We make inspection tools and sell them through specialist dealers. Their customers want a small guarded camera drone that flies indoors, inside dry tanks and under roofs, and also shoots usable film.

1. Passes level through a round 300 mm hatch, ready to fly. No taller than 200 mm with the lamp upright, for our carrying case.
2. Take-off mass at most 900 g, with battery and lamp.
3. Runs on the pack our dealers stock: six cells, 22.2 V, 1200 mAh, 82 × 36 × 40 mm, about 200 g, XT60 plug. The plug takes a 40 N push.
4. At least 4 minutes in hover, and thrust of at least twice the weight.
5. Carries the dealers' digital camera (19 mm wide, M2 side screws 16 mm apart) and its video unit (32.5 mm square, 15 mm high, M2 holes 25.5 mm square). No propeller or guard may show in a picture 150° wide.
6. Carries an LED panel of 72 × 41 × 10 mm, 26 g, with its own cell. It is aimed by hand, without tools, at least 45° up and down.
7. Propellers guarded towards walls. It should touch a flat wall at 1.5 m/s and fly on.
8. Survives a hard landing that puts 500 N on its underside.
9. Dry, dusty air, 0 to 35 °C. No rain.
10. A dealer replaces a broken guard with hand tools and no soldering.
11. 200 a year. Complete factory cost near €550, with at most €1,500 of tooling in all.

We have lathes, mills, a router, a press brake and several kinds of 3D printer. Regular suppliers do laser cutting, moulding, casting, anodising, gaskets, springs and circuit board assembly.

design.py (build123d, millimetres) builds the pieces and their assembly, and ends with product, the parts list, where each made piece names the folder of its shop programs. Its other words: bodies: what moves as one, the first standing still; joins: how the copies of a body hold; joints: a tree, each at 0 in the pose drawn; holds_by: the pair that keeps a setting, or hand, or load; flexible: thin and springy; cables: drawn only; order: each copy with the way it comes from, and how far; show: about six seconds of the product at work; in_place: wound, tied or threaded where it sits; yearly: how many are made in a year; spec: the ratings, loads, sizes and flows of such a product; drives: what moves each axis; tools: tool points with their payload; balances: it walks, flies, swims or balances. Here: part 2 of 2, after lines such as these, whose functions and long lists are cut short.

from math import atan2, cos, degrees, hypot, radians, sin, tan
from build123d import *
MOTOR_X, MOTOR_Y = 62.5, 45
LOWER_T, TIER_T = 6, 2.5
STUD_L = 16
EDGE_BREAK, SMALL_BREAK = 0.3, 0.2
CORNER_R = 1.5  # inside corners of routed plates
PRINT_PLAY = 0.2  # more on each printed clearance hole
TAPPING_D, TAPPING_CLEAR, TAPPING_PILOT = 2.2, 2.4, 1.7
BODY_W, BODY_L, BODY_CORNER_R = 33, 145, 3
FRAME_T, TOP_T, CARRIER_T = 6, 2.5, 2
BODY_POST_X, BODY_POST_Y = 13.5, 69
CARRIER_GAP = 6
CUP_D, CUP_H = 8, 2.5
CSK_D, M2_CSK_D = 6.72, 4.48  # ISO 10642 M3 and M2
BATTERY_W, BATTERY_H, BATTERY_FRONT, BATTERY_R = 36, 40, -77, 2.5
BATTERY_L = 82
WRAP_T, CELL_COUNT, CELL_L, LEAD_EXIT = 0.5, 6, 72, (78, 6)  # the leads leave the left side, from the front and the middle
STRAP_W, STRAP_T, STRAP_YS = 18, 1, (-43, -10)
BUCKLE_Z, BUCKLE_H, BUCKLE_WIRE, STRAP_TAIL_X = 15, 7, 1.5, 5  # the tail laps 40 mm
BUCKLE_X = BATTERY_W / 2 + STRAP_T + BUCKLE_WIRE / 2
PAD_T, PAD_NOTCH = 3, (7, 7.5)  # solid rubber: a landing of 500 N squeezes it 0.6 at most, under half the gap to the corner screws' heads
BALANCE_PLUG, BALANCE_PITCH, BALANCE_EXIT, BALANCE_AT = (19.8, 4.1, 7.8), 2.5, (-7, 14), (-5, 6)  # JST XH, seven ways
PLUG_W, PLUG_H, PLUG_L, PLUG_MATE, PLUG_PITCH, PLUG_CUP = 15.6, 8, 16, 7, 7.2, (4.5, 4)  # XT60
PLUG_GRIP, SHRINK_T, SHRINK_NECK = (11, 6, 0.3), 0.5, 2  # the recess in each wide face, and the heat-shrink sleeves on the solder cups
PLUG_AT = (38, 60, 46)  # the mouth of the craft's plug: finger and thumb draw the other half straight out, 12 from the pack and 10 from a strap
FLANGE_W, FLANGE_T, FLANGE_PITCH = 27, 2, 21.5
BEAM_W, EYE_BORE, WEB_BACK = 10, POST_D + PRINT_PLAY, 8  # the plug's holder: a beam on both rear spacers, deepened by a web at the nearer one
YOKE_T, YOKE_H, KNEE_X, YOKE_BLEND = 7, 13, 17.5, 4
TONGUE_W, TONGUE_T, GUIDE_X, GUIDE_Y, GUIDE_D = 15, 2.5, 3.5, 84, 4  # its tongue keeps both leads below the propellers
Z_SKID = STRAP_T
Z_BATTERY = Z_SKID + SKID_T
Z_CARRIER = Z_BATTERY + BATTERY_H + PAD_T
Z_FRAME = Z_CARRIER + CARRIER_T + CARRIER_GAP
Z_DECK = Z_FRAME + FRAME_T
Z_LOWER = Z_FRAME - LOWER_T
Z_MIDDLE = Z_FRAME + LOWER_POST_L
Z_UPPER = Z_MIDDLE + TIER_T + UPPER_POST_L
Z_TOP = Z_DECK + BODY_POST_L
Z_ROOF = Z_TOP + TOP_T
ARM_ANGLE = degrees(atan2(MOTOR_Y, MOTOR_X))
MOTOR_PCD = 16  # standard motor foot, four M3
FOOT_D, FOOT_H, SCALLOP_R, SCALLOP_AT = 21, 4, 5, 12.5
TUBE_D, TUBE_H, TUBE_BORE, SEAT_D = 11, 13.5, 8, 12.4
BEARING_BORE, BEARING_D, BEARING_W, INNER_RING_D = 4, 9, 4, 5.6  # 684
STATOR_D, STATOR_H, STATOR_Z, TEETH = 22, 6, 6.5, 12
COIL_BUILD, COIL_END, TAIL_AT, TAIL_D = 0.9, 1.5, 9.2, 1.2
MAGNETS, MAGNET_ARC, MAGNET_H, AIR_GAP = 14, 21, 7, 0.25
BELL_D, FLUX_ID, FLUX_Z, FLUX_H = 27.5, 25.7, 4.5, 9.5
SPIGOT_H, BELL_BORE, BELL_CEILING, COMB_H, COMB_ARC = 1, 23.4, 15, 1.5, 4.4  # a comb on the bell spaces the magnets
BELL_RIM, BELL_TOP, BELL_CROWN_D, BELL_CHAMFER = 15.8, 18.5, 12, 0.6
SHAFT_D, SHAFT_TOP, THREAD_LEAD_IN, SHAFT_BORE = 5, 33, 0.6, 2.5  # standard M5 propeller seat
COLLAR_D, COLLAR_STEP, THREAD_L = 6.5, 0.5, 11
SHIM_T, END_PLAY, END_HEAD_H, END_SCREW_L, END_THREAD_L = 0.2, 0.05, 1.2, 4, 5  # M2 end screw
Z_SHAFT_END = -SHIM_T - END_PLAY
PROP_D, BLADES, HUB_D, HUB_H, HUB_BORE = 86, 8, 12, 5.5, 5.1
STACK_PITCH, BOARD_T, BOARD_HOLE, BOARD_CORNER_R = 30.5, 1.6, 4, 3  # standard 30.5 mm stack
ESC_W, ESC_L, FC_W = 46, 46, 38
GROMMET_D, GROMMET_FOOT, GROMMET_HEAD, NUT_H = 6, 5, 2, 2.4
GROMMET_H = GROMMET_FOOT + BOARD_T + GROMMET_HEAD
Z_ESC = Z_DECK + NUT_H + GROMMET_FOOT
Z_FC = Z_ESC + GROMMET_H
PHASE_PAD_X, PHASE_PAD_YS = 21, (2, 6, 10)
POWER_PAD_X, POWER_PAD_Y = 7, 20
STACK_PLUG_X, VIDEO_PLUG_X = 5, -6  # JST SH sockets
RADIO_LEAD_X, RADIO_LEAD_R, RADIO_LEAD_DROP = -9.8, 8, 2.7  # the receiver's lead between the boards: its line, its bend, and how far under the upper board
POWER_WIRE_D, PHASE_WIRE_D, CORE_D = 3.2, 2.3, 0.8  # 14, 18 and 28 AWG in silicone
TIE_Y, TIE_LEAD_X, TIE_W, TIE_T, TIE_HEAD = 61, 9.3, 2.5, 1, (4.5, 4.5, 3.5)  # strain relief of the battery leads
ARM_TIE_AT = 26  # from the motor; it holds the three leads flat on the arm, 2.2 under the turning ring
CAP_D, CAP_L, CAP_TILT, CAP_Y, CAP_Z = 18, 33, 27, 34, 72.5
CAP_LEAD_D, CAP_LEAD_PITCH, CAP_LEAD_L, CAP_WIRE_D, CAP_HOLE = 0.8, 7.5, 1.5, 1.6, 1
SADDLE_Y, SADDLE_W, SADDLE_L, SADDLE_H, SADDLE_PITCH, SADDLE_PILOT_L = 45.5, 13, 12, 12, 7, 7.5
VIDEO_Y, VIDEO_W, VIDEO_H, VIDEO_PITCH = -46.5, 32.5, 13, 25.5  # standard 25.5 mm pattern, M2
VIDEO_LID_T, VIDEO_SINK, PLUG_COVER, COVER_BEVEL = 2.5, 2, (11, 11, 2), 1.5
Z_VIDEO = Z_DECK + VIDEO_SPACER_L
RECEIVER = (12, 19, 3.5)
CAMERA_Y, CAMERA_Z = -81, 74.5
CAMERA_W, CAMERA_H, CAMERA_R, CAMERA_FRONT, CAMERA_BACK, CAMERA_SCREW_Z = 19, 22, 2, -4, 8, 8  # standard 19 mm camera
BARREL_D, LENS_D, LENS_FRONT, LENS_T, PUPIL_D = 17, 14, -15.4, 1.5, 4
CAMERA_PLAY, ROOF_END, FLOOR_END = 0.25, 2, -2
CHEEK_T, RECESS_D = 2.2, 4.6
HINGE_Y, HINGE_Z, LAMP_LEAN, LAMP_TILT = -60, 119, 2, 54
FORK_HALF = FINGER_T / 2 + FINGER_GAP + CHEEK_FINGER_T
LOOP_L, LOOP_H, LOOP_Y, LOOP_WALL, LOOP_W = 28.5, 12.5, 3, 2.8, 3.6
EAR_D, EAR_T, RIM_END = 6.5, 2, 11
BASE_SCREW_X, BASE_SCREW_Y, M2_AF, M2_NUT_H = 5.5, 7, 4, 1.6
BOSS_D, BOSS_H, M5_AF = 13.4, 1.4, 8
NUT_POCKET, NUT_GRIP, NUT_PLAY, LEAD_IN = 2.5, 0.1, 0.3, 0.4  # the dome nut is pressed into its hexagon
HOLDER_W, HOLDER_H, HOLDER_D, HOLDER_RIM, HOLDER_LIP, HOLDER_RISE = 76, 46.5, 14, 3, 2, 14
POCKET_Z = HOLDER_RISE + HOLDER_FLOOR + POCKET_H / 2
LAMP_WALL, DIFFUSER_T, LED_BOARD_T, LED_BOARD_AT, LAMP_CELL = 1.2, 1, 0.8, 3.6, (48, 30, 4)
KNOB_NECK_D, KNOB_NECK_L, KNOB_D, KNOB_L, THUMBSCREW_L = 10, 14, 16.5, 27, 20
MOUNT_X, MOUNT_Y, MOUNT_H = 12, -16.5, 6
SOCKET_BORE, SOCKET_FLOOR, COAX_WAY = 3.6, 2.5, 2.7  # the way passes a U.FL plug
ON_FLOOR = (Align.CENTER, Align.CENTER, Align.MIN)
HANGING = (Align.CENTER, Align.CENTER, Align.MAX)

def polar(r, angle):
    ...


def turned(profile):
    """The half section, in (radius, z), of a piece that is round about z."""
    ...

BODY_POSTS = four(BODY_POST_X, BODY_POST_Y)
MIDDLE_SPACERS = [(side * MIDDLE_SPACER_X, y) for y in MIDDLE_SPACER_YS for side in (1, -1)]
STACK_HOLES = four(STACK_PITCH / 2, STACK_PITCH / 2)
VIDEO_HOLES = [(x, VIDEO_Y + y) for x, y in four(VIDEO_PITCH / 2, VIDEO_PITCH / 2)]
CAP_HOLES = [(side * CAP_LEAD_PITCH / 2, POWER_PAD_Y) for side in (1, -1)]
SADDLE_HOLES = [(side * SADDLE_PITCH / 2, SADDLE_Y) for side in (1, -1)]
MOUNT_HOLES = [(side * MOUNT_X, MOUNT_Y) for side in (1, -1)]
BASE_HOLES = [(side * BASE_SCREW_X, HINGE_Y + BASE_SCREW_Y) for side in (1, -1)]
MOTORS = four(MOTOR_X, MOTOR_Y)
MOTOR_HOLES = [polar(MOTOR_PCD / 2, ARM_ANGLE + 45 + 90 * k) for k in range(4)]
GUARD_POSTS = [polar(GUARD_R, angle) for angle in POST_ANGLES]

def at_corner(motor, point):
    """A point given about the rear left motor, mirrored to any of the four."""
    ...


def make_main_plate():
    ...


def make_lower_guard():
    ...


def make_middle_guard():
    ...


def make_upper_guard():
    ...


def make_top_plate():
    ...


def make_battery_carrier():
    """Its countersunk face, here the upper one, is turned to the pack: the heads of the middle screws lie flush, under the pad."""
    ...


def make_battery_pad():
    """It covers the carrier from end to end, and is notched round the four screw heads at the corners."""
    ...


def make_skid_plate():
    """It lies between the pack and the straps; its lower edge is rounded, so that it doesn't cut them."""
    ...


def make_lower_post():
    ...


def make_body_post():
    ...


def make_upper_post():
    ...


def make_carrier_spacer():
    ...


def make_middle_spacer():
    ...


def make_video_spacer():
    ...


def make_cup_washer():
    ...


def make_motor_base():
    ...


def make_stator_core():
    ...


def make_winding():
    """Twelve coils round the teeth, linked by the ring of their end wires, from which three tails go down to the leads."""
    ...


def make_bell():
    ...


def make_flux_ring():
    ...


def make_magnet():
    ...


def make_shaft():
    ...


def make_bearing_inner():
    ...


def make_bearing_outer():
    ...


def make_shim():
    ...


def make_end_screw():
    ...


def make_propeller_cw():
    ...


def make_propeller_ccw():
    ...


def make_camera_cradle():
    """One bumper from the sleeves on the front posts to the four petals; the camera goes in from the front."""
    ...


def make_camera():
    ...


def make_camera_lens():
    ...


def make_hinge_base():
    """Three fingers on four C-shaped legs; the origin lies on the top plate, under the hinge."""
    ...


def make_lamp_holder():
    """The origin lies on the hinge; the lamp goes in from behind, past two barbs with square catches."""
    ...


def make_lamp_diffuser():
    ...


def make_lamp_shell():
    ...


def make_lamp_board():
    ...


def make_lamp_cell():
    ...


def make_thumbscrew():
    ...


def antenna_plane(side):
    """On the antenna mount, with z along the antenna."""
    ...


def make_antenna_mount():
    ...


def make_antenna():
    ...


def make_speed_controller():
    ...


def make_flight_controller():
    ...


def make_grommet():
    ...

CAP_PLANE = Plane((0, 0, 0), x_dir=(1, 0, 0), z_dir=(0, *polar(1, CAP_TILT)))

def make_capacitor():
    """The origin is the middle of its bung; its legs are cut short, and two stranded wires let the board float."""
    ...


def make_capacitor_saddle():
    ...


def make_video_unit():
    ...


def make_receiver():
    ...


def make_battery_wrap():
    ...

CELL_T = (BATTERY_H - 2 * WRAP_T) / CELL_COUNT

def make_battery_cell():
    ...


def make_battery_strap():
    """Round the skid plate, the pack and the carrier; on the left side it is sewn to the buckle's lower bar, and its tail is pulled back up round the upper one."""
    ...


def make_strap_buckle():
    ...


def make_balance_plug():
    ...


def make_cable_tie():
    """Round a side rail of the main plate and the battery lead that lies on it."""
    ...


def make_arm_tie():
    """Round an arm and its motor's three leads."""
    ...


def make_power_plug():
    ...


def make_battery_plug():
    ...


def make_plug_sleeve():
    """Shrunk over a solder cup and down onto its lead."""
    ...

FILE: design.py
def make_plug_holder():
    """A deep beam on the rear carrier spacers, which flows into a yoke for the plug's flange, and a tongue for its leads; z = 0 is the carrier's top."""
    x, y, z = PLUG_AT[0], PLUG_AT[1] + FLANGE_T, PLUG_AT[2] - Z_CARRIER - CARRIER_T
    inner, outer, low, high = x - FLANGE_W / 2, x + FLANGE_W / 2, z - YOKE_H / 2, z + YOKE_H / 2
    front, back = BODY_POST_Y - BEAM_W / 2, BODY_POST_Y + BEAM_W / 2
    with BuildPart() as holder:
        with BuildSketch(Plane.XZ.offset(-y)) as side:
            Polygon((-BODY_W, 0), (KNEE_X, 0), (inner, low), (outer, low), (outer, high), (inner, high), (KNEE_X, CARRIER_GAP), (-BODY_W, CARRIER_GAP), align=None)
            fillet([v for v in side.vertices() if v.X > KNEE_X + 1], YOKE_BLEND)
            fillet([v for v in side.vertices() if abs(v.X - KNEE_X) < 0.01], CORNER_R)
            with Locations((x, z)):
                RectangleRounded(PLUG_W + 2 * PRINT_PLAY, PLUG_H + 2 * PRINT_PLAY, 0.5, mode=Mode.SUBTRACT)
                with GridLocations(FLANGE_PITCH, 0, 2, 1):
                    Circle(TAPPING_PILOT / 2, mode=Mode.SUBTRACT)
        extrude(amount=-BODY_W)
        with BuildSketch() as plan:
            Polygon((-BODY_POST_X, front), (KNEE_X, front), (inner - 1, y), (outer + 1, y), (outer + 1, y + YOKE_T), (inner + YOKE_BLEND, y + YOKE_T),
                    (BODY_POST_X, BODY_POST_Y + WEB_BACK), (0, back), (-BODY_POST_X, back), align=None)
            fillet([v for v in plan.vertices() if -1 < v.X < outer and v.Y > y + 1], YOKE_BLEND)
            with Locations(BODY_POSTS[2]):
                Circle(BEAM_W / 2)
        extrude(amount=YOKE_H, both=True, mode=Mode.INTERSECT)
        with BuildSketch():
            with Locations((0, (BODY_POST_Y + GUIDE_Y + GUIDE_D) / 2)):
                RectangleRounded(TONGUE_W, GUIDE_Y + GUIDE_D - BODY_POST_Y + 1, 2)
        extrude(amount=TONGUE_T)
        with Locations(*BODY_POSTS[2:]):
            Hole(EYE_BORE / 2)
        with Locations((GUIDE_X, GUIDE_Y), (-GUIDE_X, GUIDE_Y)):
            Hole(GUIDE_D / 2)
        chamfer([e for e in holder.edges().filter_by(GeomType.CIRCLE) if e.is_closed and e.radius > TAPPING_D / 2], EDGE_BREAK)
    return holder.part


# ---- Standard screws and nuts


def shank(d, length):
    return [(d / 2, 0), (d / 2, 0.12 * d - length), (0.38 * d, -length), (0, -length)]


def socket_screw(profile, key, top, depth):
    with BuildPart() as screw:
        revolve(turned(profile), Axis.Z)
        with BuildSketch(Plane.XY.offset(top)):
            RegularPolygon(key / 2, 6, major_radius=False)
        extrude(amount=-depth, mode=Mode.SUBTRACT)
    return screw.part


def make_button_screw(length):
    """ISO 7380 M3"""
    with BuildPart() as screw:
        with BuildSketch(Plane.XZ):
            with BuildLine():
                Polyline((2.85, 0.25), (2.85, 0), *shank(3, length), (0, 1.65), (1.2, 1.65))
                RadiusArc((1.2, 1.65), (2.85, 0.25), 3.2)
            make_face()
        revolve(axis=Axis.Z)
        with BuildSketch(Plane.XY.offset(1.65)):
            RegularPolygon(1, 6, major_radius=False)
        extrude(amount=-1.1, mode=Mode.SUBTRACT)
    return screw.part


def make_cap_screw(length):
    """ISO 4762 M2"""
    return socket_screw([(0, 2), (1.75, 2), (1.9, 1.8), (1.9, 0), *shank(2, length)], 1.5, 2, 1.1)


def make_countersunk_screw(length, d=3, head=CSK_D, key=2, socket=1.3):
    """ISO 10642"""
    return socket_screw([(0, 0), (head / 2, 0), (d / 2, (d - head) / 2), *shank(d, length)[1:]], key, 0, socket)


def make_stud():
    """ISO 4026 M3"""
    return socket_screw([(0, 0), *shank(3, STUD_L)], 1.5, 0, 2)


def make_tapping_screw(length):
    r = TAPPING_D / 2
    with BuildPart() as screw:
        revolve(turned([(0, 1.8), (1.4, 1.8), (2.1, 1.1), (2.1, 0), (r, 0), (r, 1.8 - length), (0.2, -length), (0, -length)]), Axis.Z)
        with Locations((0, 0, 1.8)):
            for angle in (0, 90):
                Box(2.2, 0.5, 1, rotation=(0, 0, angle), align=HANGING, mode=Mode.SUBTRACT)
    return screw.part


def hexagon(across, height):
    corner = across / 2 / cos(radians(30))
    bevel = (corner - across / 2) * tan(radians(30))
    with BuildPart() as body:
        with BuildSketch():
            RegularPolygon(across / 2, 6, major_radius=False)
        extrude(amount=height)
        revolve(turned([(0, 0), (across / 2 - 0.1, 0), (corner + 0.1, bevel + 0.1), (corner + 0.1, height - bevel - 0.1), (across / 2 - 0.1, height), (0, height)]),
                Axis.Z, mode=Mode.INTERSECT)
    return body.part


def make_nut(d, across, height):
    """ISO 4032"""
    with BuildPart() as nut:
        add(hexagon(across, height))
        Hole(d / 2)
    return nut.part


def make_lock_nut():
    """ISO 10511 M3"""
    with BuildPart() as nut:
        add(hexagon(5.5, 2.8))
        revolve(turned([(0, 2), (2.6, 2), (2.6, 3.6), (2.2, 4), (0, 4)]), Axis.Z)
        Hole(1.5)
    return nut.part


def make_propeller_nut():
    """M5 flanged lock nut, low pattern"""
    with BuildPart() as nut:
        add(hexagon(M5_AF, 4.4))
        revolve(turned([(0, 0), (5, 0), (5, 0.7), (3.7, 1.4), (3.7, 5.4), (3.1, 6), (0, 6)]), Axis.Z)
        Hole(2.5)
    return nut.part


def make_dome_nut():
    """DIN 1587 M5"""
    with BuildPart() as nut:
        add(hexagon(M5_AF, 4))
        Cylinder(3.8, 10, align=ON_FLOOR)
        fillet(nut.edges().sort_by(Axis.Z)[-1], 3.6)
        Cylinder(2.5, 7.5, align=ON_FLOOR, mode=Mode.SUBTRACT)
    return nut.part


# ---- Places

ROTORS = ("front left", "front right", "rear right", "rear left")
BLADE_ANGLES = (7, 15, 30, 15)
UPSIDE_DOWN = Rotation(180, 0, 0)
CAMERA_AT = Location((0, CAMERA_Y, CAMERA_Z))
HOLDER_AT = Location((0, HINGE_Y, HINGE_Z), (LAMP_LEAN, 0, 0))
LAMP_AT = HOLDER_AT * Location((0, HOLDER_LIP - HOLDER_D / 2, POCKET_Z), (-90, 0, 0))
MOUNT_AT = Location((0, MOUNT_Y, Z_ROOF))
PLUG_PLACE = Location(Plane(PLUG_AT, x_dir=(1, 0, 0), z_dir=(0, 1, 0)))
Y_BALANCE = BATTERY_FRONT + BATTERY_L + BALANCE_PLUG[1] / 2
POSTS = [at_corner(motor, post) for motor in MOTORS for post in GUARD_POSTS]
FEET = [at_corner(motor, hole) for motor in MOTORS for hole in MOTOR_HOLES]


def up(points, z):
    return [Location((x, y, z)) for x, y in points]


def down(points, z):
    return [place * UPSIDE_DOWN for place in up(points, z)]


def tiers(z, thickness):
    """The same flat tier serves all four corners: two of them are turned over."""
    turns = ((180, 0, 0), (0, 0, 180), (0, 180, 0), (0, 0, 0))
    return [Location((x, y, z + (thickness if x * y < 0 else 0)), turn) for (x, y), turn in zip(MOTORS, turns)]


def stators(z):
    return [Location((x, y, Z_DECK + z), (0, 0, degrees(atan2(y, x)))) for x, y in MOTORS]


def rotors(z):
    return [Location((x, y, Z_DECK + z), (0, 0, angle)) for (x, y), angle in zip(MOTORS, BLADE_ANGLES)]


def on_arms(run):
    """Under each arm, this far from its motor, with y along the arm."""
    return [Location((x, y, Z_FRAME), (0, 0, degrees(atan2(y, x)) + 90)) * Pos(0, run) for x, y in MOTORS]


if __name__ == "__main__":
    lower_guard, middle_guard, upper_guard = make_lower_guard(), make_middle_guard(), make_upper_guard()
    lower_post, upper_post, body_post, stud = make_lower_post(), make_upper_post(), make_body_post(), make_stud()
    carrier_spacer, video_spacer, cup_washer = make_carrier_spacer(), make_video_spacer(), make_cup_washer()
    motor_base, stator_core, winding, bell, flux_ring = make_motor_base(), make_stator_core(), make_winding(), make_bell(), make_flux_ring()
    magnet, shaft, shim, end_screw = make_magnet(), make_shaft(), make_shim(), make_end_screw()
    inner_ring, outer_ring = make_bearing_inner(), make_bearing_outer()
    propeller_cw, propeller_ccw, propeller_nut = make_propeller_cw(), make_propeller_ccw(), make_propeller_nut()
    grommet, nut, antenna, cell, strap = make_grommet(), make_nut(3, 5.5, NUT_H), make_antenna(), make_battery_cell(), make_battery_strap()
    lock_nut, tie, arm_tie, buckle = make_lock_nut(), make_cable_tie(), make_arm_tie(), make_strap_buckle()
    button = {length: make_button_screw(length) for length in (8, 12, 16, 20, 30)}
    sunk = {length: make_countersunk_screw(length) for length in (12, 16)}
    cap = {length: make_cap_screw(length) for length in (5, 6, 10, 14)}
    middle_spacer, middle_screw, plug_sleeve = make_middle_spacer(), make_countersunk_screw(16, 2, M2_CSK_D, 1.3, 0.8), make_plug_sleeve()
    small_nut, saddle_screw, plug_screw = make_nut(2, M2_AF, M2_NUT_H), make_tapping_screw(13), make_tapping_screw(6.5)
    bearings = stators(0) + stators(TUBE_H - BEARING_W)
    magnets = [place * Rotation(0, 0, 360 * k / MAGNETS) for place in rotors(FLUX_Z + FLUX_H - SPIGOT_H - MAGNET_H) for k in range(MAGNETS)]
    cheek = CAMERA_W / 2 + CAMERA_PLAY + CHEEK_T

    assembly = Compound(children=[
        Location((0, 0, Z_FRAME)) * make_main_plate(),  # Main plate-1
        Location((0, 0, Z_TOP)) * make_top_plate(),  # Top plate-1
        Location((0, 0, Z_CARRIER + CARRIER_T), (0, 180, 0)) * make_battery_carrier(),  # Battery carrier-1
        *[place * body_post for place in up(BODY_POSTS, Z_DECK)],  # Body post
        *[place * carrier_spacer for place in up(BODY_POSTS, Z_CARRIER + CARRIER_T)],  # Carrier spacer
        *[place * button[20] for place in down(BODY_POSTS, Z_CARRIER)],  # Carrier screw
        *[place * middle_spacer for place in up(MIDDLE_SPACERS, Z_CARRIER + CARRIER_T)],  # Middle spacer
        *[place * middle_screw for place in down(MIDDLE_SPACERS, Z_CARRIER)],  # Middle screw
        *[place * small_nut for place in up(MIDDLE_SPACERS, Z_DECK)],  # Middle nut
        *[place * button[12] for place in up(BODY_POSTS[:2], Z_ROOF + EAR_T)],  # Front screw
        *[place * cup_washer for place in up(BODY_POSTS[2:], Z_ROOF) + up(MOUNT_HOLES, Z_ROOF + MOUNT_H)],  # Cup washer
        *[place * sunk[12] for place in up(BODY_POSTS[2:], Z_ROOF + CUP_H)],  # Rear screw
        *[place * lower_guard for place in tiers(Z_LOWER, LOWER_T)],  # Lower guard
        *[place * middle_guard for place in tiers(Z_MIDDLE, TIER_T)],  # Middle guard
        *[place * upper_guard for place in tiers(Z_UPPER, TIER_T)],  # Upper guard
        *[place * lower_post for place in up(POSTS, Z_FRAME)],  # Lower post
        *[place * upper_post for place in up(POSTS, Z_MIDDLE + TIER_T)],  # Upper post
        *[place * stud for place in up(POSTS, Z_MIDDLE + (TIER_T + STUD_L) / 2)],  # Stud
        *[place * button[12] for place in down(POSTS, Z_LOWER)],  # Lower guard screw
        *[place * button[8] for place in up(POSTS, Z_UPPER + TIER_T)],  # Upper guard screw
        *[place * button[16] for place in down(FEET, Z_LOWER)],  # Motor screw
        *[place * motor_base for place in stators(0)],  # Motor base
        *[place * stator_core for place in stators(STATOR_Z)],  # Stator core
        *[place * winding for place in stators(STATOR_Z)],  # Winding
        *[place * outer_ring for place in bearings],  # Bearing outer ring
        *[place * inner_ring for place in bearings],  # Bearing inner ring
        *[place * shaft for place in rotors(0)],  # Shaft
        *[place * bell for place in rotors(0)],  # Bell
        *[place * flux_ring for place in rotors(FLUX_Z)],  # Flux ring
        *[place * magnet for place in magnets],  # Magnet
        *[place * shim for place in rotors(-SHIM_T)],  # Shim
        *[place * end_screw for place in down(MOTORS, Z_DECK + Z_SHAFT_END)],  # End screw
        *[place * arm_tie for place in on_arms(ARM_TIE_AT)],  # Arm tie
        *[place * propeller_cw for place in rotors(BELL_TOP)[0::2]],  # Propeller CW
        *[place * propeller_ccw for place in rotors(BELL_TOP)[1::2]],  # Propeller CCW
        *[place * propeller_nut for place in rotors(BELL_TOP + HUB_H)],  # Propeller nut
        *[place * button[30] for place in down(STACK_HOLES, Z_FRAME)],  # Stack screw
        *[place * nut for place in up(STACK_HOLES, Z_DECK)],  # Nut
        *[place * lock_nut for place in up(STACK_HOLES, Z_DECK + NUT_H + 2 * GROMMET_H) + down(MOUNT_HOLES, Z_TOP)],  # Lock nut
        *[place * grommet for z in (Z_ESC, Z_FC) for place in up(STACK_HOLES, z - GROMMET_FOOT)],  # Grommet
        Location((0, 0, Z_ESC)) * make_speed_controller(),  # Speed controller-1
        Location((0, 0, Z_FC)) * make_flight_controller(),  # Flight controller-1
        Location((0, CAP_Y, CAP_Z)) * make_capacitor(),  # Capacitor-1
        Location((0, SADDLE_Y, Z_DECK)) * make_capacitor_saddle(),  # Capacitor saddle-1
        *[place * saddle_screw for place in down(SADDLE_HOLES, Z_FRAME)],  # Saddle screw
        Location((0, VIDEO_Y, Z_VIDEO)) * make_video_unit(),  # Video unit-1
        *[place * video_spacer for place in up(VIDEO_HOLES, Z_DECK)],  # Video spacer
        *[place * cap[10] for place in down(VIDEO_HOLES, Z_FRAME)],  # Spacer screw
        *[place * cap[14] for place in up(VIDEO_HOLES, Z_VIDEO + VIDEO_H - VIDEO_SINK)],  # Video screw
        Location((0, VIDEO_Y, Z_DECK)) * make_receiver(),  # Receiver-1
        CAMERA_AT * make_camera_cradle(),  # Camera cradle-1
        CAMERA_AT * make_camera(),  # Camera-1
        CAMERA_AT * make_camera_lens(),  # Camera lens-1
        *[CAMERA_AT * Location((side * cheek, 0, z), (0, side * 90, 0)) * cap[5] for side in (1, -1) for z in (CAMERA_SCREW_Z, -CAMERA_SCREW_Z)],  # Camera screw
        Location((0, HINGE_Y, Z_ROOF)) * make_hinge_base(),  # Hinge base-1
        *[place * cap[6] for place in down(BASE_HOLES, Z_TOP)],  # Base screw
        *[place * small_nut for place in up(BASE_HOLES, Z_ROOF + LOOP_WALL - M2_NUT_H)],  # Base nut
        Location((-FORK_HALF, HINGE_Y, HINGE_Z), (0, -90, 0)) * make_thumbscrew(),  # Thumbscrew-1
        Location(Plane((FORK_HALF - NUT_POCKET, HINGE_Y, HINGE_Z), (0, 1, 0), (1, 0, 0))) * make_dome_nut(),  # Dome nut-1
        HOLDER_AT * make_lamp_holder(),  # Lamp holder-1
        LAMP_AT * make_lamp_diffuser(),  # Lamp diffuser-1
        LAMP_AT * make_lamp_shell(),  # Lamp shell-1
        LAMP_AT * Location((0, 0, LED_BOARD_AT)) * make_lamp_board(),  # Lamp LED board-1
        LAMP_AT * Location((0, 0, LED_BOARD_AT + LED_BOARD_T)) * make_lamp_cell(),  # Lamp cell-1
        MOUNT_AT * make_antenna_mount(),  # Antenna mount-1
        *[place * sunk[16] for place in up(MOUNT_HOLES, Z_ROOF + MOUNT_H + CUP_H)],  # Mount screw
        *[MOUNT_AT * antenna_plane(side).location * antenna for side in (1, -1)],  # Antenna
        Location((0, 0, Z_CARRIER - PAD_T)) * make_battery_pad(),  # Battery pad-1
        Location((0, BATTERY_FRONT + BATTERY_L / 2, Z_SKID)) * make_skid_plate(),  # Skid plate-1
        Location((0, BATTERY_FRONT, Z_BATTERY + BATTERY_H / 2)) * make_battery_wrap(),  # Battery wrap-1
        *[Location((0, BATTERY_FRONT + 2, Z_BATTERY + WRAP_T + (k + 0.5) * CELL_T)) * cell for k in range(CELL_COUNT)],  # Battery cell
        *[Location((0, y, 0)) * strap for y in STRAP_YS],  # Battery strap
        *[Location((BUCKLE_X, y, BUCKLE_Z + BUCKLE_H / 2)) * buckle for y in STRAP_YS],  # Strap buckle
        Location((BALANCE_AT[0], Y_BALANCE, BALANCE_AT[1])) * make_balance_plug(),  # Balance plug-1
        *[Location((0, TIE_Y, Z_FRAME), (0, 0, turn)) * tie for turn in (0, 180)],  # Cable tie
        Location((0, 0, Z_CARRIER + CARRIER_T)) * make_plug_holder(),  # Plug holder-1
        *[PLUG_PLACE * place * plug_screw for place in down([(FLANGE_PITCH / 2, 0), (-FLANGE_PITCH / 2, 0)], 0)],  # Plug screw
        PLUG_PLACE * make_power_plug(),  # Power plug-1
        PLUG_PLACE * make_battery_plug(),  # Battery plug-1
        PLUG_PLACE * Location((PLUG_PITCH / 2, 0, PLUG_MATE - PLUG_L)) * plug_sleeve,  # Plus sleeve-1
        PLUG_PLACE * Location((-PLUG_PITCH / 2, 0, PLUG_MATE - PLUG_L)) * plug_sleeve,  # Minus sleeve-1
    ])


def copies(name, *numbers):
    return [f"{name}-{n}" for n in numbers]


def all_of(name, count):
    return copies(name, *range(1, count + 1))


def made(name, material, finish, **more):
    return {name: {"folder": name.lower().replace(" ", "_"), "material": material, "finish": finish, **more}}


def thread(d, pitch, start, end, male=False):
    return {"male": male, "d": d, "pitch": pitch, "from": list(start), "to": list(end)}


def put(names, way, travel, **more):
    return {"put": [names] if isinstance(names, str) else names, "from": list(way), "travel": travel, **more}


def magnets_of(n):
    return copies("Magnet", *range((n - 1) * MAGNETS + 1, n * MAGNETS + 1))


def propeller_of(n):
    return f"Propeller {'CW' if n % 2 else 'CCW'}-{(n + 1) // 2}"


def rotor_of(n):
    return [*(f"{piece}-{n}" for piece in ("Shaft", "Bell", "Flux ring", "Shim", "End screw")), *copies("Bearing inner ring", n, n + 4), *magnets_of(n)]


def corner_steps(n):
    """The cage is built up on its screws and studs; then, with the frame on its back, one arm holds the motor while the other screws the cage to it."""
    def three(name):
        return copies(name, 3 * n - 2, 3 * n - 1, 3 * n)

    stator = [*(f"{piece}-{n}" for piece in ("Motor base", "Stator core", "Winding")), *copies("Bearing outer ring", n, n + 4)]
    return [
        {"group": f"cage {n}", "steps": [{"put": [f"Lower guard-{n}"]}, put(three("Lower guard screw"), BELOW, 14), put(three("Lower post"), ABOVE, 10),
                                         put(three("Stud"), ABOVE, 10), put(f"Middle guard-{n}", ABOVE, 12), put(three("Upper post"), ABOVE, 10)]},
        put(f"@cage {n}", BELOW, 60),
        put([*stator, *rotor_of(n)], ABOVE, 10),
        put(copies("Motor screw", *range(4 * n - 3, 4 * n + 1)), BELOW, 20)]


def lead(d, finish, *points):
    """A cable on the frame; each point is a place and the direction there."""
    return {"d": d, "finish": finish, "through": [["frame", list(place), list(way)] for place, way in points]}


def phase_leads(motor):
    sx, sy = motor[0] / MOTOR_X, motor[1] / MOTOR_Y
    inward = (-sx * cos(radians(ARM_ANGLE)), -sy * sin(radians(ARM_ANGLE)), 0)

    def on_arm(run, across, z):
        (ax, ay), (bx, by) = polar(-run, ARM_ANGLE), polar(across, ARM_ANGLE + 90)
        return (*at_corner(motor, (ax + bx, ay + by)), z)

    r = PHASE_WIRE_D / 2
    return [lead(PHASE_WIRE_D, BLACK_WIRE, *((on_arm(run, across, Z_DECK + r), inward) for run in (TAIL_AT + TAIL_D / 2, ARM_TIE_AT + TIE_W)),
                 ((sx * PHASE_PAD_X, sy * y, Z_PAD + r), (-sx, -0.4 * sy, -0.1)))
            for across, y in zip((-PHASE_WIRE_D, 0, PHASE_WIRE_D), PHASE_PAD_YS)]


def flat_lead(finishes, *points):
    """The cores of a JST SH lead, side by side at its 1 mm pitch."""
    def across(way):
        return Vector(-way[1], way[0]).normalized() if way[0] else Vector(1, 0)

    middle = (len(finishes) - 1) / 2
    return [lead(CORE_D, finish, *((Vector(place) + across(way) * (k - middle), way) for place, way in points)) for k, finish in enumerate(finishes)]


def receiver_lead():
    """From its socket it turns straight back in between the boards and passes inside the front right stack post, which keeps it from the propellers."""
    edge, low = -FC_W / 2, Z_FC - RADIO_LEAD_DROP
    turn, end = (Z_SOCKETS - low) / 2, VIDEO_Y + RECEIVER[1] / 2
    half_turn = [polar(1, angle) for angle in range(90, 271, 45)]
    return [lead(CORE_D, finish, *(((edge + turn * x, k, low + turn + turn * z), (-z, 0, x)) for x, z in half_turn),
                 ((RADIO_LEAD_X + k, -RADIO_LEAD_R, low), AHEAD), ((RADIO_LEAD_X + k, -FC_W / 2, low), AHEAD),
                 ((k - 7.5, -27, Z_ESC), (0.4, -0.8, -1)), ((k - 3.5, end, Z_DECK + 2), AHEAD))
            for k, finish in zip((1.5, 0.5, -0.5, -1.5), (RED_WIRE, BLACK_WIRE, WHITE_WIRE, WHITE_WIRE))]


ABOVE, BELOW, AHEAD, BACK = (0, 0, 1), (0, 0, -1), (0, -1, 0), (0, 1, 0)
RED_WIRE, BLACK_WIRE, WHITE_WIRE = "#c01c24 plastic", "black rubber", "white plastic"
CARBON, RED, BLACK = "#2b2f36 plastic", "#c8202a anodised", "#17181b plastic"
NUMBERS = (1, 2, 3, 4)
LAMP = ["Lamp diffuser-1", "Lamp shell-1", "Lamp LED board-1", "Lamp cell-1"]
PACK = ["Battery wrap-1", *all_of("Battery cell", CELL_COUNT)]
LAMP_UNIT = "LED video light panel 72 x 41, 3.7 V 4 W, with its own cell, protection, thermistor and switch"
MOTOR_UNIT = "brushless outrunner motor 2206, 2550 rpm/V, 25 V 400 W, balanced, with its leads"
CAMERA_UNIT = "digital wide-angle flight camera 19 mm with its filter frame"
STRAP_UNIT = "hook-and-loop battery strap 18 x 220 with buckle"
PLUG_UNIT = "XT60 plug, female, 60 A, with heat-shrink sleeves"
PACK_UNIT = "lithium polymer battery 6S 22.2 V 1200 mAh 100C"
Z_PAD, Z_SOCKETS = Z_ESC + BOARD_T, Z_FC + BOARD_T + 1.5
Y_CUPS = PLUG_AT[1] + PLUG_MATE - PLUG_L - PLUG_CUP[1]
Y_LEADS, Z_LEADS = BATTERY_FRONT + LEAD_EXIT[0], Z_BATTERY + BATTERY_H / 2 + LEAD_EXIT[1]

product = {
    "name": "Guarded inspection and cinema quadcopter",
    "yearly": 200,
    "balances": True,
    "pieces": {
        **{k: v for name in ("Main plate", "Lower guard", "Middle guard", "Upper guard", "Skid plate") for k, v in made(name, "FR4", CARBON).items()},
        **{k: v for name in ("Top plate", "Battery carrier") for k, v in made(name, "phenolic laminate", CARBON).items()},
        **{k: v for name in ("Body post", "Lower post", "Upper post", "Carrier spacer", "Middle spacer", "Video spacer", "Cup washer") for k, v in made(name, "aluminium 6061-T6", RED).items()},
        **{k: v for name in ("Camera cradle", "Hinge base", "Antenna mount", "Capacitor saddle", "Plug holder") for k, v in made(name, "PA12", BLACK).items()},
        **made("Lamp holder", "PETG", BLACK),
        **made("Speed controller", "FR4", "black plastic"),
        **made("Flight controller", "FR4", "black plastic"),
        **made("Battery pad", "rubber", "black rubber"),
        "Motor base": {"bought": MOTOR_UNIT, "material": "aluminium", "finish": "#141518 anodised", "grams": 3.6,
                       "threads": [thread(3, 0.5, (x, y, 0), (x, y, FOOT_H)) for x, y in (polar(MOTOR_PCD / 2, 45 + 90 * k) for k in range(4))]},
        "Stator core": {"bought": MOTOR_UNIT, "material": "electrical steel M270-35A", "finish": "#2f4a3c paint", "grams": 5.5},
        "Winding": {"bought": MOTOR_UNIT, "material": "copper", "finish": "copper", "grams": 4.5},

        "Bell": {"bought": MOTOR_UNIT, "material": "aluminium", "finish": "#141518 anodised", "grams": 2.6},
        "Flux ring": {"bought": MOTOR_UNIT, "material": "steel", "finish": "black paint", "grams": 5.6},
        "Magnet": {"bought": MOTOR_UNIT, "finish": "nickel", "grams": 0.37},
        "Shaft": {"bought": MOTOR_UNIT, "material": "stainless steel", "finish": "stainless steel", "grams": 3.6,
                  "threads": [thread(5, 0.8, (0, 0, SHAFT_TOP), (0, 0, SHAFT_TOP - THREAD_L), True), thread(2, 0.4, (0, 0, Z_SHAFT_END), (0, 0, Z_SHAFT_END + END_THREAD_L))]},
        "Bearing outer ring": {"bought": MOTOR_UNIT, "material": "steel", "finish": "steel", "grams": 0.7},
        "Bearing inner ring": {"bought": MOTOR_UNIT, "material": "steel", "finish": "steel", "grams": 0.3},
        "Shim": {"bought": MOTOR_UNIT, "material": "brass", "finish": "brass", "grams": 0.02},
        "End screw": {"bought": MOTOR_UNIT, "material": "steel", "finish": "blackened steel", "grams": 0.3, "threads": [thread(2, 0.4, (0, 0, 0), (0, 0, -END_SCREW_L), True)]},
        **{f"Propeller {hand}": {"bought": f"eight-blade propeller {PROP_D} mm, 5 mm bore, {hand}, balanced", "material": "PC", "finish": "clear", "grams": 2.8} for hand in ("CW", "CCW")},
        "Propeller nut": {"bought": "flanged nylon-insert lock nut M5, low", "material": "steel", "finish": "nickel", "grams": 1.3, "threads": [thread(5, 0.8, (0, 0, 0), (0, 0, 6))]},
        "Carrier screw": {"bought": "ISO7380 M3x20"},
        "Middle screw": {"bought": "ISO10642 M2x16", "finish": "blackened steel"},
        "Middle nut": {"bought": "ISO4032 M2", "finish": "blackened steel"},
        "Front screw": {"bought": "ISO7380 M3x12", "finish": "blackened steel"},
        "Rear screw": {"bought": "ISO10642 M3x12", "finish": "stainless steel"},
        "Mount screw": {"bought": "ISO10642 M3x16", "finish": "stainless steel"},
        "Lower guard screw": {"bought": "ISO7380 M3x12", "finish": "stainless steel"},
        "Upper guard screw": {"bought": "ISO7380 M3x8", "finish": "stainless steel"},
        "Motor screw": {"bought": "ISO7380 M3x16"},
        "Stack screw": {"bought": "ISO7380 M3x30", "finish": "blackened steel"},
        "Stud": {"bought": f"ISO4026 M3x{STUD_L}"},
        "Nut": {"bought": "ISO4032 M3", "finish": "blackened steel"},
        "Lock nut": {"bought": "ISO10511 M3", "finish": "blackened steel"},
        "Spacer screw": {"bought": "ISO4762 M2x10"},
        "Video screw": {"bought": "ISO4762 M2x14", "finish": "blackened steel"},
        "Camera screw": {"bought": "ISO4762 M2x5", "finish": "blackened steel"},
        "Base screw": {"bought": "ISO4762 M2x6", "finish": "blackened steel"},
        "Base nut": {"bought": "ISO4032 M2", "finish": "blackened steel"},
        "Saddle screw": {"bought": "TAPPING 2.2x13"},
        "Plug screw": {"bought": "TAPPING 2.2x6.5", "finish": "blackened steel"},
        "Dome nut": {"bought": "DIN1587 M5", "finish": "chrome"},
        "Thumbscrew": {"bought": "action-camera thumbscrew M5 x 20", "finish": BLACK, "grams": 6, "threads": [thread(5, 0.8, (0, 0, -THUMBSCREW_L), (0, 0, -8), True)]},
        "Grommet": {"bought": "anti-vibration grommet M3 for 4 mm board holes", "material": "silicone", "finish": "black rubber", "grams": 0.2},
        "Capacitor": {"bought": "low-ESR electrolytic capacitor 2200 uF 35 V, 18 x 33", "finish": BLACK, "grams": 11},
        "Video unit": {"bought": "digital video transmitter and recorder 9 V 9 W", "material": "aluminium", "finish": "#3a3f48 paint", "grams": 17},
        "Camera": {"bought": CAMERA_UNIT, "finish": BLACK, "grams": 11,
                   "threads": [thread(2, 0.4, (side * CAMERA_W / 2, 0, z), (side * (CAMERA_W / 2 - 4), 0, z)) for side in (1, -1) for z in (CAMERA_SCREW_Z, -CAMERA_SCREW_Z)]},
        "Camera lens": {"bought": CAMERA_UNIT, "finish": "#101a1c plastic", "grams": 0.5},
        "Receiver": {"bought": "radio control receiver 5 V 0.5 W in a sleeve, on foam tape", "finish": BLACK, "grams": 1.5},
        "Antenna": {"bought": "5.8 GHz stalk antenna with coaxial lead", "finish": "#23262c plastic", "grams": 2},
        "Lamp diffuser": {"bought": LAMP_UNIT, "material": "PC", "finish": "#f4f8ff plastic", "grams": 3.5},
        "Lamp shell": {"bought": LAMP_UNIT, "material": "ABS", "finish": BLACK, "grams": 4.5},
        "Lamp LED board": {"bought": LAMP_UNIT, "finish": "white plastic", "grams": 6},
        "Lamp cell": {"bought": LAMP_UNIT, "finish": "aluminium", "grams": 12},
        "Battery wrap": {"bought": PACK_UNIT, "finish": "#24282c plastic", "grams": 10},
        "Battery cell": {"bought": PACK_UNIT, "finish": "aluminium", "grams": 31},
        "Battery strap": {"bought": STRAP_UNIT, "material": "fabric", "finish": "#121316 plastic", "grams": 3, "flexible": True},
        "Strap buckle": {"bought": STRAP_UNIT, "material": "steel", "finish": "blackened steel", "grams": 0.8},
        "Balance plug": {"bought": PACK_UNIT, "material": "PA6", "finish": "white plastic", "grams": 0.5},
        **{name: {"bought": "cable tie 2.5 x 100", "material": "PA6", "finish": BLACK, "grams": 0.15, "flexible": True} for name in ("Cable tie", "Arm tie")},
        "Power plug": {"bought": "XT60 panel plug with flange, male, 60 A", "material": "PA6", "finish": "#e8b420 plastic", "grams": 3.6},
        "Battery plug": {"bought": PLUG_UNIT, "material": "PA6", "finish": "#e8b420 plastic", "grams": 3.5},
        **{f"{pole} sleeve": {"bought": PLUG_UNIT, "material": "LDPE", "finish": finish, "grams": 0.04} for pole, finish in (("Plus", RED_WIRE), ("Minus", BLACK))},
    },
    "bodies": {
        "frame": ["Main plate-1"],
        **{f"{name} rotor": [*rotor_of(n), propeller_of(n), f"Propeller nut-{n}"] for n, name in zip(NUMBERS, ROTORS)},
        "lamp": ["Lamp holder-1", *LAMP],
    },
    "joins": [
        *([f"{piece}-{n}", f"Bell-{n}", "press"] for n in NUMBERS for piece in ("Shaft", "Flux ring")),
        *([name, f"Flux ring-{n}", "glue"] for n in NUMBERS for name in magnets_of(n)),
        *([name, f"Motor base-{n}", "glue"] for n in NUMBERS for name in (f"Stator core-{n}", *copies("Bearing outer ring", n, n + 4))),
        *([f"Motor screw-{4 * n - k}", f"Motor base-{n}", "glue"] for n in NUMBERS for k in range(4)),
        *([f"End screw-{n}", f"Shaft-{n}", "glue"] for n in NUMBERS),
        *([name, "Antenna mount-1", "glue"] for name in all_of("Antenna", 2)),
        # The cells are taped and shrunk in; camera and lamp come closed from their makers
        *([name, "Battery wrap-1", "glue"] for name in PACK[1:]),
        ["Camera lens-1", "Camera-1", "glue"],
        ["Lamp diffuser-1", "Lamp shell-1", "glue"],
        ["Lamp LED board-1", "Lamp shell-1", "glue"],
        ["Lamp cell-1", "Lamp LED board-1", "glue"],
        # The slit sleeves spring open round the posts (about 1% of strain) and hold by friction
        *(["Camera cradle-1", name, "press"] for name in all_of("Body post", 2)),
        ["Dome nut-1", "Hinge base-1", "press"],
        ["Lamp shell-1", "Lamp holder-1", "snap"],
        ["Capacitor-1", "Capacitor saddle-1", "glue"],
        ["Receiver-1", "Main plate-1", "glue"],  # foam tape
        ["Battery pad-1", "Battery carrier-1", "glue"],
        *([name, held, "tie"] for name in all_of("Battery strap", 2) for held in ("Skid plate-1", "Battery wrap-1", "Battery carrier-1")),
        *([name, "Main plate-1", "tie"] for name in (*all_of("Cable tie", 2), *all_of("Arm tie", 4))),
        ["Battery plug-1", "Power plug-1", "press"],  # held by their sprung contacts and parted by hand
    ],
    "joints": [
        *({"name": f"{name} rotor", "type": "hinge", "on": "frame", "moves": f"{name} rotor", "at": [x, y, Z_DECK + TUBE_H / 2], "axis": [0, 0, 1]} for name, (x, y) in zip(ROTORS, MOTORS)),
        # The lamp tilts until its fingers meet the floor of the fork
        {"name": "lamp tilt", "type": "hinge", "on": "frame", "moves": "lamp", "at": [0, HINGE_Y, HINGE_Z], "axis": [1, 0, 0],
         "range": [-LAMP_TILT - LAMP_LEAN, LAMP_TILT - LAMP_LEAN], "holds_by": ["Hinge base-1", "Lamp holder-1"]},
    ],
    # Direct drive at 3.7 mN m an ampere: 11 A rated; the speed controller holds it to 16 A and 40,000 rpm.
    # By estimate a rotor lifts 2.1 N in hover at 17,600 rpm and 5.4 A, and 6 N at 30,000 rpm and 16 A; it turns faster only in a dive
    "drives": [{"joint": f"{name} rotor", "by": [f"Stator core-{n}", f"Flux ring-{n}"], "rated": 0.04, "peak": 0.06, "speed": 240000, "brake": False} for n, name in zip(NUMBERS, ROTORS)],
    "tools": [{"on": "Camera-1", "at": [0, CAMERA_Y + LENS_FRONT, CAMERA_Z], "payload_kg": 0}],
    # Rails. VBAT, 22.2 V, 45 A at full throttle (four times 16 A, chopped at 70%): battery, XT60 (60 A, the isolator), two 14 AWG leads, speed controller;
    #   the capacitor hangs on it by two 20 AWG wires.
    #   Each motor: its own channel of the speed controller, by three 18 AWG leads, with a shunt that limits it to 16 A and trips at 33 A; no encoder, no brake.
    #   VBAT, 0.6 A, the four motor commands and the pack's current: flight controller, by the eight-way lead and a 1.5 A fuse.
    # 9 V, 1 A, from the flight controller: video unit, by a five-core lead; it feeds the camera and both antennas by coaxial leads.
    # 5 V, 0.3 A, from the flight controller: receiver, by the four-way lead, and 3.3 V for processor and gyro.
    # As on all such craft, the pack and the motors' rail have no fuse: the flight controller measures the pack's voltage and current and warns the pilot.
    # The lamp runs on its own 3.7 V cell. Stop: the radio's arming switch, or loss of signal, turns all four channels off.
    "cables": [
        *(cable for motor in MOTORS for cable in phase_leads(motor)),
        # The pack's leads are about 65 long, and the craft's pass the holder's tongue: no loop of them reaches a propeller, wherever the pack stands
        *(lead(POWER_WIRE_D, finish, *(((BATTERY_W / 2 - inside, Y_LEADS, Z_LEADS - side * POWER_WIRE_D / 2), (1, 0, 0)) for inside in (4, 0)),
               ((36 + 3 * side, Y_LEADS + 15, Z_LEADS + 4.5 - 2 * side), (0.3, 1, 0.55)),
               *(((PLUG_AT[0] + side * PLUG_PITCH / 2, Y_CUPS - run, PLUG_AT[2]), BACK) for run in (SHRINK_NECK, 0)))
          for finish, side in ((RED_WIRE, 1), (BLACK_WIRE, -1))),
        *(lead(POWER_WIRE_D, finish, ((PLUG_AT[0] + side * PLUG_PITCH / 2, PLUG_AT[1] + PLUG_L, PLUG_AT[2]), BACK), *loop,
               ((side * GUIDE_X, GUIDE_Y, Z_CARRIER + CARRIER_T + TONGUE_T / 2), ABOVE), ((side * 6.5, BODY_L / 2 - 1, Z_DECK + POWER_WIRE_D / 2), (side * 0.35, -1, 0)),
               ((side * TIE_LEAD_X, TIE_Y, Z_DECK + POWER_WIRE_D / 2), AHEAD), ((side * 12, 37, 70), (0, -1, 0.3)),
               ((side * POWER_PAD_X, POWER_PAD_Y, Z_PAD + POWER_WIRE_D / 2), (-side * 0.4, -1, 0)))
          for finish, side, loop in ((RED_WIRE, 1, [((37, 86.5, 43), (-1, 0.85, -0.65)), ((10, 85, 38), (-1, -0.15, 0.55))]),
                                     (BLACK_WIRE, -1, [((27.5, 88, 42.5), (-1, 0.5, -0.5)), ((1.5, 86, 39), (-1, -0.4, 0.75))]))),
        *(lead(CAP_WIRE_D, finish, (Vector(x, CAP_Y, CAP_Z) - CAP_PLANE.z_dir * CAP_LEAD_L, -CAP_PLANE.z_dir), ((0.6 * x, 26, 70), AHEAD), ((x, y, Z_PAD + CAP_WIRE_D / 2), (x / 15, -1, 0)))
          for finish, (x, y) in zip((RED_WIRE, BLACK_WIRE), CAP_HOLES)),
        # The balance lead, by which the charger watches each cell
        *(lead(CORE_D, RED_WIRE if k == CELL_COUNT / 2 else BLACK_WIRE,
               ((BALANCE_EXIT[0] + k, BATTERY_FRONT + BATTERY_L - 2, Z_BATTERY + BATTERY_H / 2 + BALANCE_EXIT[1]), BACK),
               ((BALANCE_EXIT[0] + 1.2 * k, Y_BALANCE + 1.5, Z_BATTERY + BATTERY_H / 2 + BALANCE_EXIT[1] - 5.5), BELOW),
               ((BALANCE_AT[0] + k * BALANCE_PITCH, Y_BALANCE, BALANCE_AT[1] + BALANCE_PLUG[2]), BELOW))
          for k in range(-CELL_COUNT // 2, CELL_COUNT // 2 + 1)),
        *flat_lead([RED_WIRE, BLACK_WIRE, *5 * [WHITE_WIRE], BLACK_WIRE], ((STACK_PLUG_X, -ESC_L / 2, Z_PAD + 1.5), AHEAD),
                   ((STACK_PLUG_X, -ESC_L / 2 - GROMMET_H / 2, Z_PAD + 1.5 + GROMMET_H / 2), ABOVE), ((STACK_PLUG_X, -ESC_L / 2, Z_SOCKETS), BACK),
                   ((STACK_PLUG_X, -FC_W / 2, Z_SOCKETS), BACK)),
        *flat_lead([RED_WIRE, BLACK_WIRE, WHITE_WIRE, WHITE_WIRE, BLACK_WIRE], ((VIDEO_PLUG_X - 0.5, -FC_W / 2, Z_SOCKETS), AHEAD),
                   ((VIDEO_PLUG_X - 0.5, VIDEO_Y + VIDEO_W / 2, Z_SOCKETS - 1.5), AHEAD)),
        *receiver_lead(),
        *({"d": CORE_D, "finish": finish, "through": [["lamp", list((LAMP_AT * Pos(x, y, LED_BOARD_AT + LED_BOARD_T + z)).position), [1, 0, 0]] for x, z in ((LAMP_CELL[0] / 2, 2), (32, CORE_D / 2))]}
          for finish, y in ((RED_WIRE, 2), (BLACK_WIRE, -2))),
        # The receiver's aerial lies in the tunnel of the hinge base
        lead(1.4, RED_WIRE, ((3, VIDEO_Y + RECEIVER[1] / 2, Z_DECK + 2), BACK), ((-0.5, -28.5, 68), (-0.1, 0.1, 1)), ((-1.5, -28.5, 84), ABOVE),
             ((1.5, -27, 96), (0.1, 0, 1)), ((2, -34, 105.5), (0, -1, 0.4)), ((2, -47, 106.8), AHEAD), ((2, -60, 106.8), AHEAD)),
        *(lead(1.1, BLACK_WIRE, ((MOUNT_AT * antenna_plane(side).location * Pos(0, 0, SOCKET_FLOOR)).position, -antenna_plane(side).z_dir),
               ((side * 1.2, -14, 100), (0, -0.2, -1)), ((side * 3, -13, 91), (side * 0.3, 0, -1)), ((side * 7.5, -21, 83.5), (side * 0.3, -1, -0.3)),
               ((side * 9, VIDEO_Y + VIDEO_W / 2, Z_VIDEO + VIDEO_H - 1.3), AHEAD))
          for side in (1, -1)),
        lead(1, BLACK_WIRE, ((-6, CAMERA_Y + CAMERA_BACK, CAMERA_Z + 2), BACK), ((-1.5, -66.5, 74), (1, 0.2, -0.1)), ((4, VIDEO_Y - VIDEO_W / 2 - 2, Z_VIDEO + VIDEO_H), ABOVE)),
    ],
    "order": [
        {"put": ["Main plate-1"]},
        put(all_of("Stack screw", 4), BELOW, 32),
        put(all_of("Nut", 4), ABOVE, 26),
        *(step for n in NUMBERS for step in corner_steps(n)),
        put("Receiver-1", ABOVE, 10),
        put(all_of("Spacer screw", 4), BELOW, 12),
        put(all_of("Video spacer", 4), ABOVE, 12),
        put("Capacitor saddle-1", ABOVE, 15),
        put(all_of("Saddle screw", 2), BELOW, 15),
        {"group": "carrier", "steps": [
            {"put": ["Battery carrier-1"]}, put(all_of("Carrier screw", 4), BELOW, 22), put(all_of("Middle screw", 6), BELOW, 18),
            put([*all_of("Carrier spacer", 4), *all_of("Middle spacer", 6)], ABOVE, 20), put("Plug holder-1", ABOVE, 20),
            put("Power plug-1", AHEAD, 18), put(all_of("Plug screw", 2), AHEAD, 8)]},
        put("@carrier", BELOW, 20),
        put(all_of("Middle nut", 6), ABOVE, 6),
        put(all_of("Body post", 4), ABOVE, 10),
        put("Video unit-1", ABOVE, 20),
        put(all_of("Video screw", 4), ABOVE, 18),
        {"group": "speed controller", "steps": [{"put": ["Speed controller-1"]}, put(copies("Grommet", 1, 2, 3, 4), BELOW, 8)]},
        put("@speed controller", ABOVE, 25),
        put("Capacitor-1", ABOVE, 25),
        {"put": all_of("Arm tie", 4), "in_place": "tied"},
        {"group": "flight controller", "steps": [{"put": ["Flight controller-1"]}, put(copies("Grommet", 5, 6, 7, 8), BELOW, 8)]},
        put("@flight controller", ABOVE, 20),
        put(all_of("Lock nut", 4), ABOVE, 8),
        {"put": all_of("Cable tie", 2), "in_place": "tied"},
        {"group": "nose", "steps": [{"put": ["Camera cradle-1"]}, put(["Camera-1", "Camera lens-1"], AHEAD, 30), put(copies("Camera screw", 1, 2), (1, 0, 0), 10),
                                    put(copies("Camera screw", 3, 4), (-1, 0, 0), 10)]},
        put("@nose", ABOVE, 45),
        {"group": "fork", "steps": [{"put": ["Hinge base-1"]}, put("Dome nut-1", (1, 0, 0), 8),
                                    *({"put": [f"Base nut-{n}"], "path": [[0, 0, 2], [side * 8, 0, 0]]} for n, side in ((1, 1), (2, -1)))]},
        {"group": "lid", "steps": [
            {"put": ["Top plate-1"]}, put("@fork", ABOVE, 10),
            put(all_of("Base screw", 2), BELOW, 10), put("Antenna mount-1", ABOVE, 10),
            put(copies("Cup washer", 3, 4), ABOVE, 15), put(all_of("Mount screw", 2), ABOVE, 25), put(copies("Lock nut", 5, 6), BELOW, 8),
            *(put(f"Antenna-{n}", antenna_plane(side).z_dir, 12) for n, side in ((1, 1), (2, -1)))]},
        put("@lid", ABOVE, 15),
        put(copies("Cup washer", 1, 2), ABOVE, 6),
        put([*all_of("Rear screw", 2), *all_of("Front screw", 2)], ABOVE, 14),
        put([propeller_of(n) for n in NUMBERS], ABOVE, 18),
        put(all_of("Propeller nut", 4), ABOVE, 12),
        put(all_of("Upper guard", 4), ABOVE, 6),
        put(all_of("Upper guard screw", 12), ABOVE, 10),
        {"group": "lamp", "steps": [{"put": ["Lamp holder-1"]}, put(LAMP, (0, *polar(1, LAMP_LEAN)), 15)]},
        put("@lamp", ABOVE, 20),
        put("Thumbscrew-1", (-1, 0, 0), 22),
        put("Battery pad-1", BELOW, 6),
        put([*PACK, "Balance plug-1"], BELOW, 10),
        put("Skid plate-1", BELOW, 10),
        {"put": [*all_of("Battery strap", 2), *all_of("Strap buckle", 2)], "in_place": "wound"},
        put(["Battery plug-1", "Plus sleeve-1", "Minus sleeve-1"], AHEAD, 10),
    ],
    "show": [
        {"light": True, "seconds": 0.5},
        {"move": {"lamp tilt": -40}, "seconds": 1},
        {"move": {**{f"{name} rotor": (-1) ** n * 2160 for n, name in zip(NUMBERS, ROTORS)}, "lamp tilt": 30}, "seconds": 3, "steady": True},
        {"move": {**{f"{name} rotor": (-1) ** n * 3240 for n, name in zip(NUMBERS, ROTORS)}, "lamp tilt": 0}, "seconds": 1.5, "steady": True},
    ],
    "spec": {"grams": 840, "size": [234.5, 199.5, 180], "volts": 22.2,
             # A hard landing on the pack, and the push that mates the XT60
             "loads": [{"on": "Main plate-1", "newtons": 500, "way": BELOW, "at": [0, -13, Z_DECK]}, {"on": "Power plug-1", "newtons": 40, "way": BACK, "at": PLUG_AT}]},
}
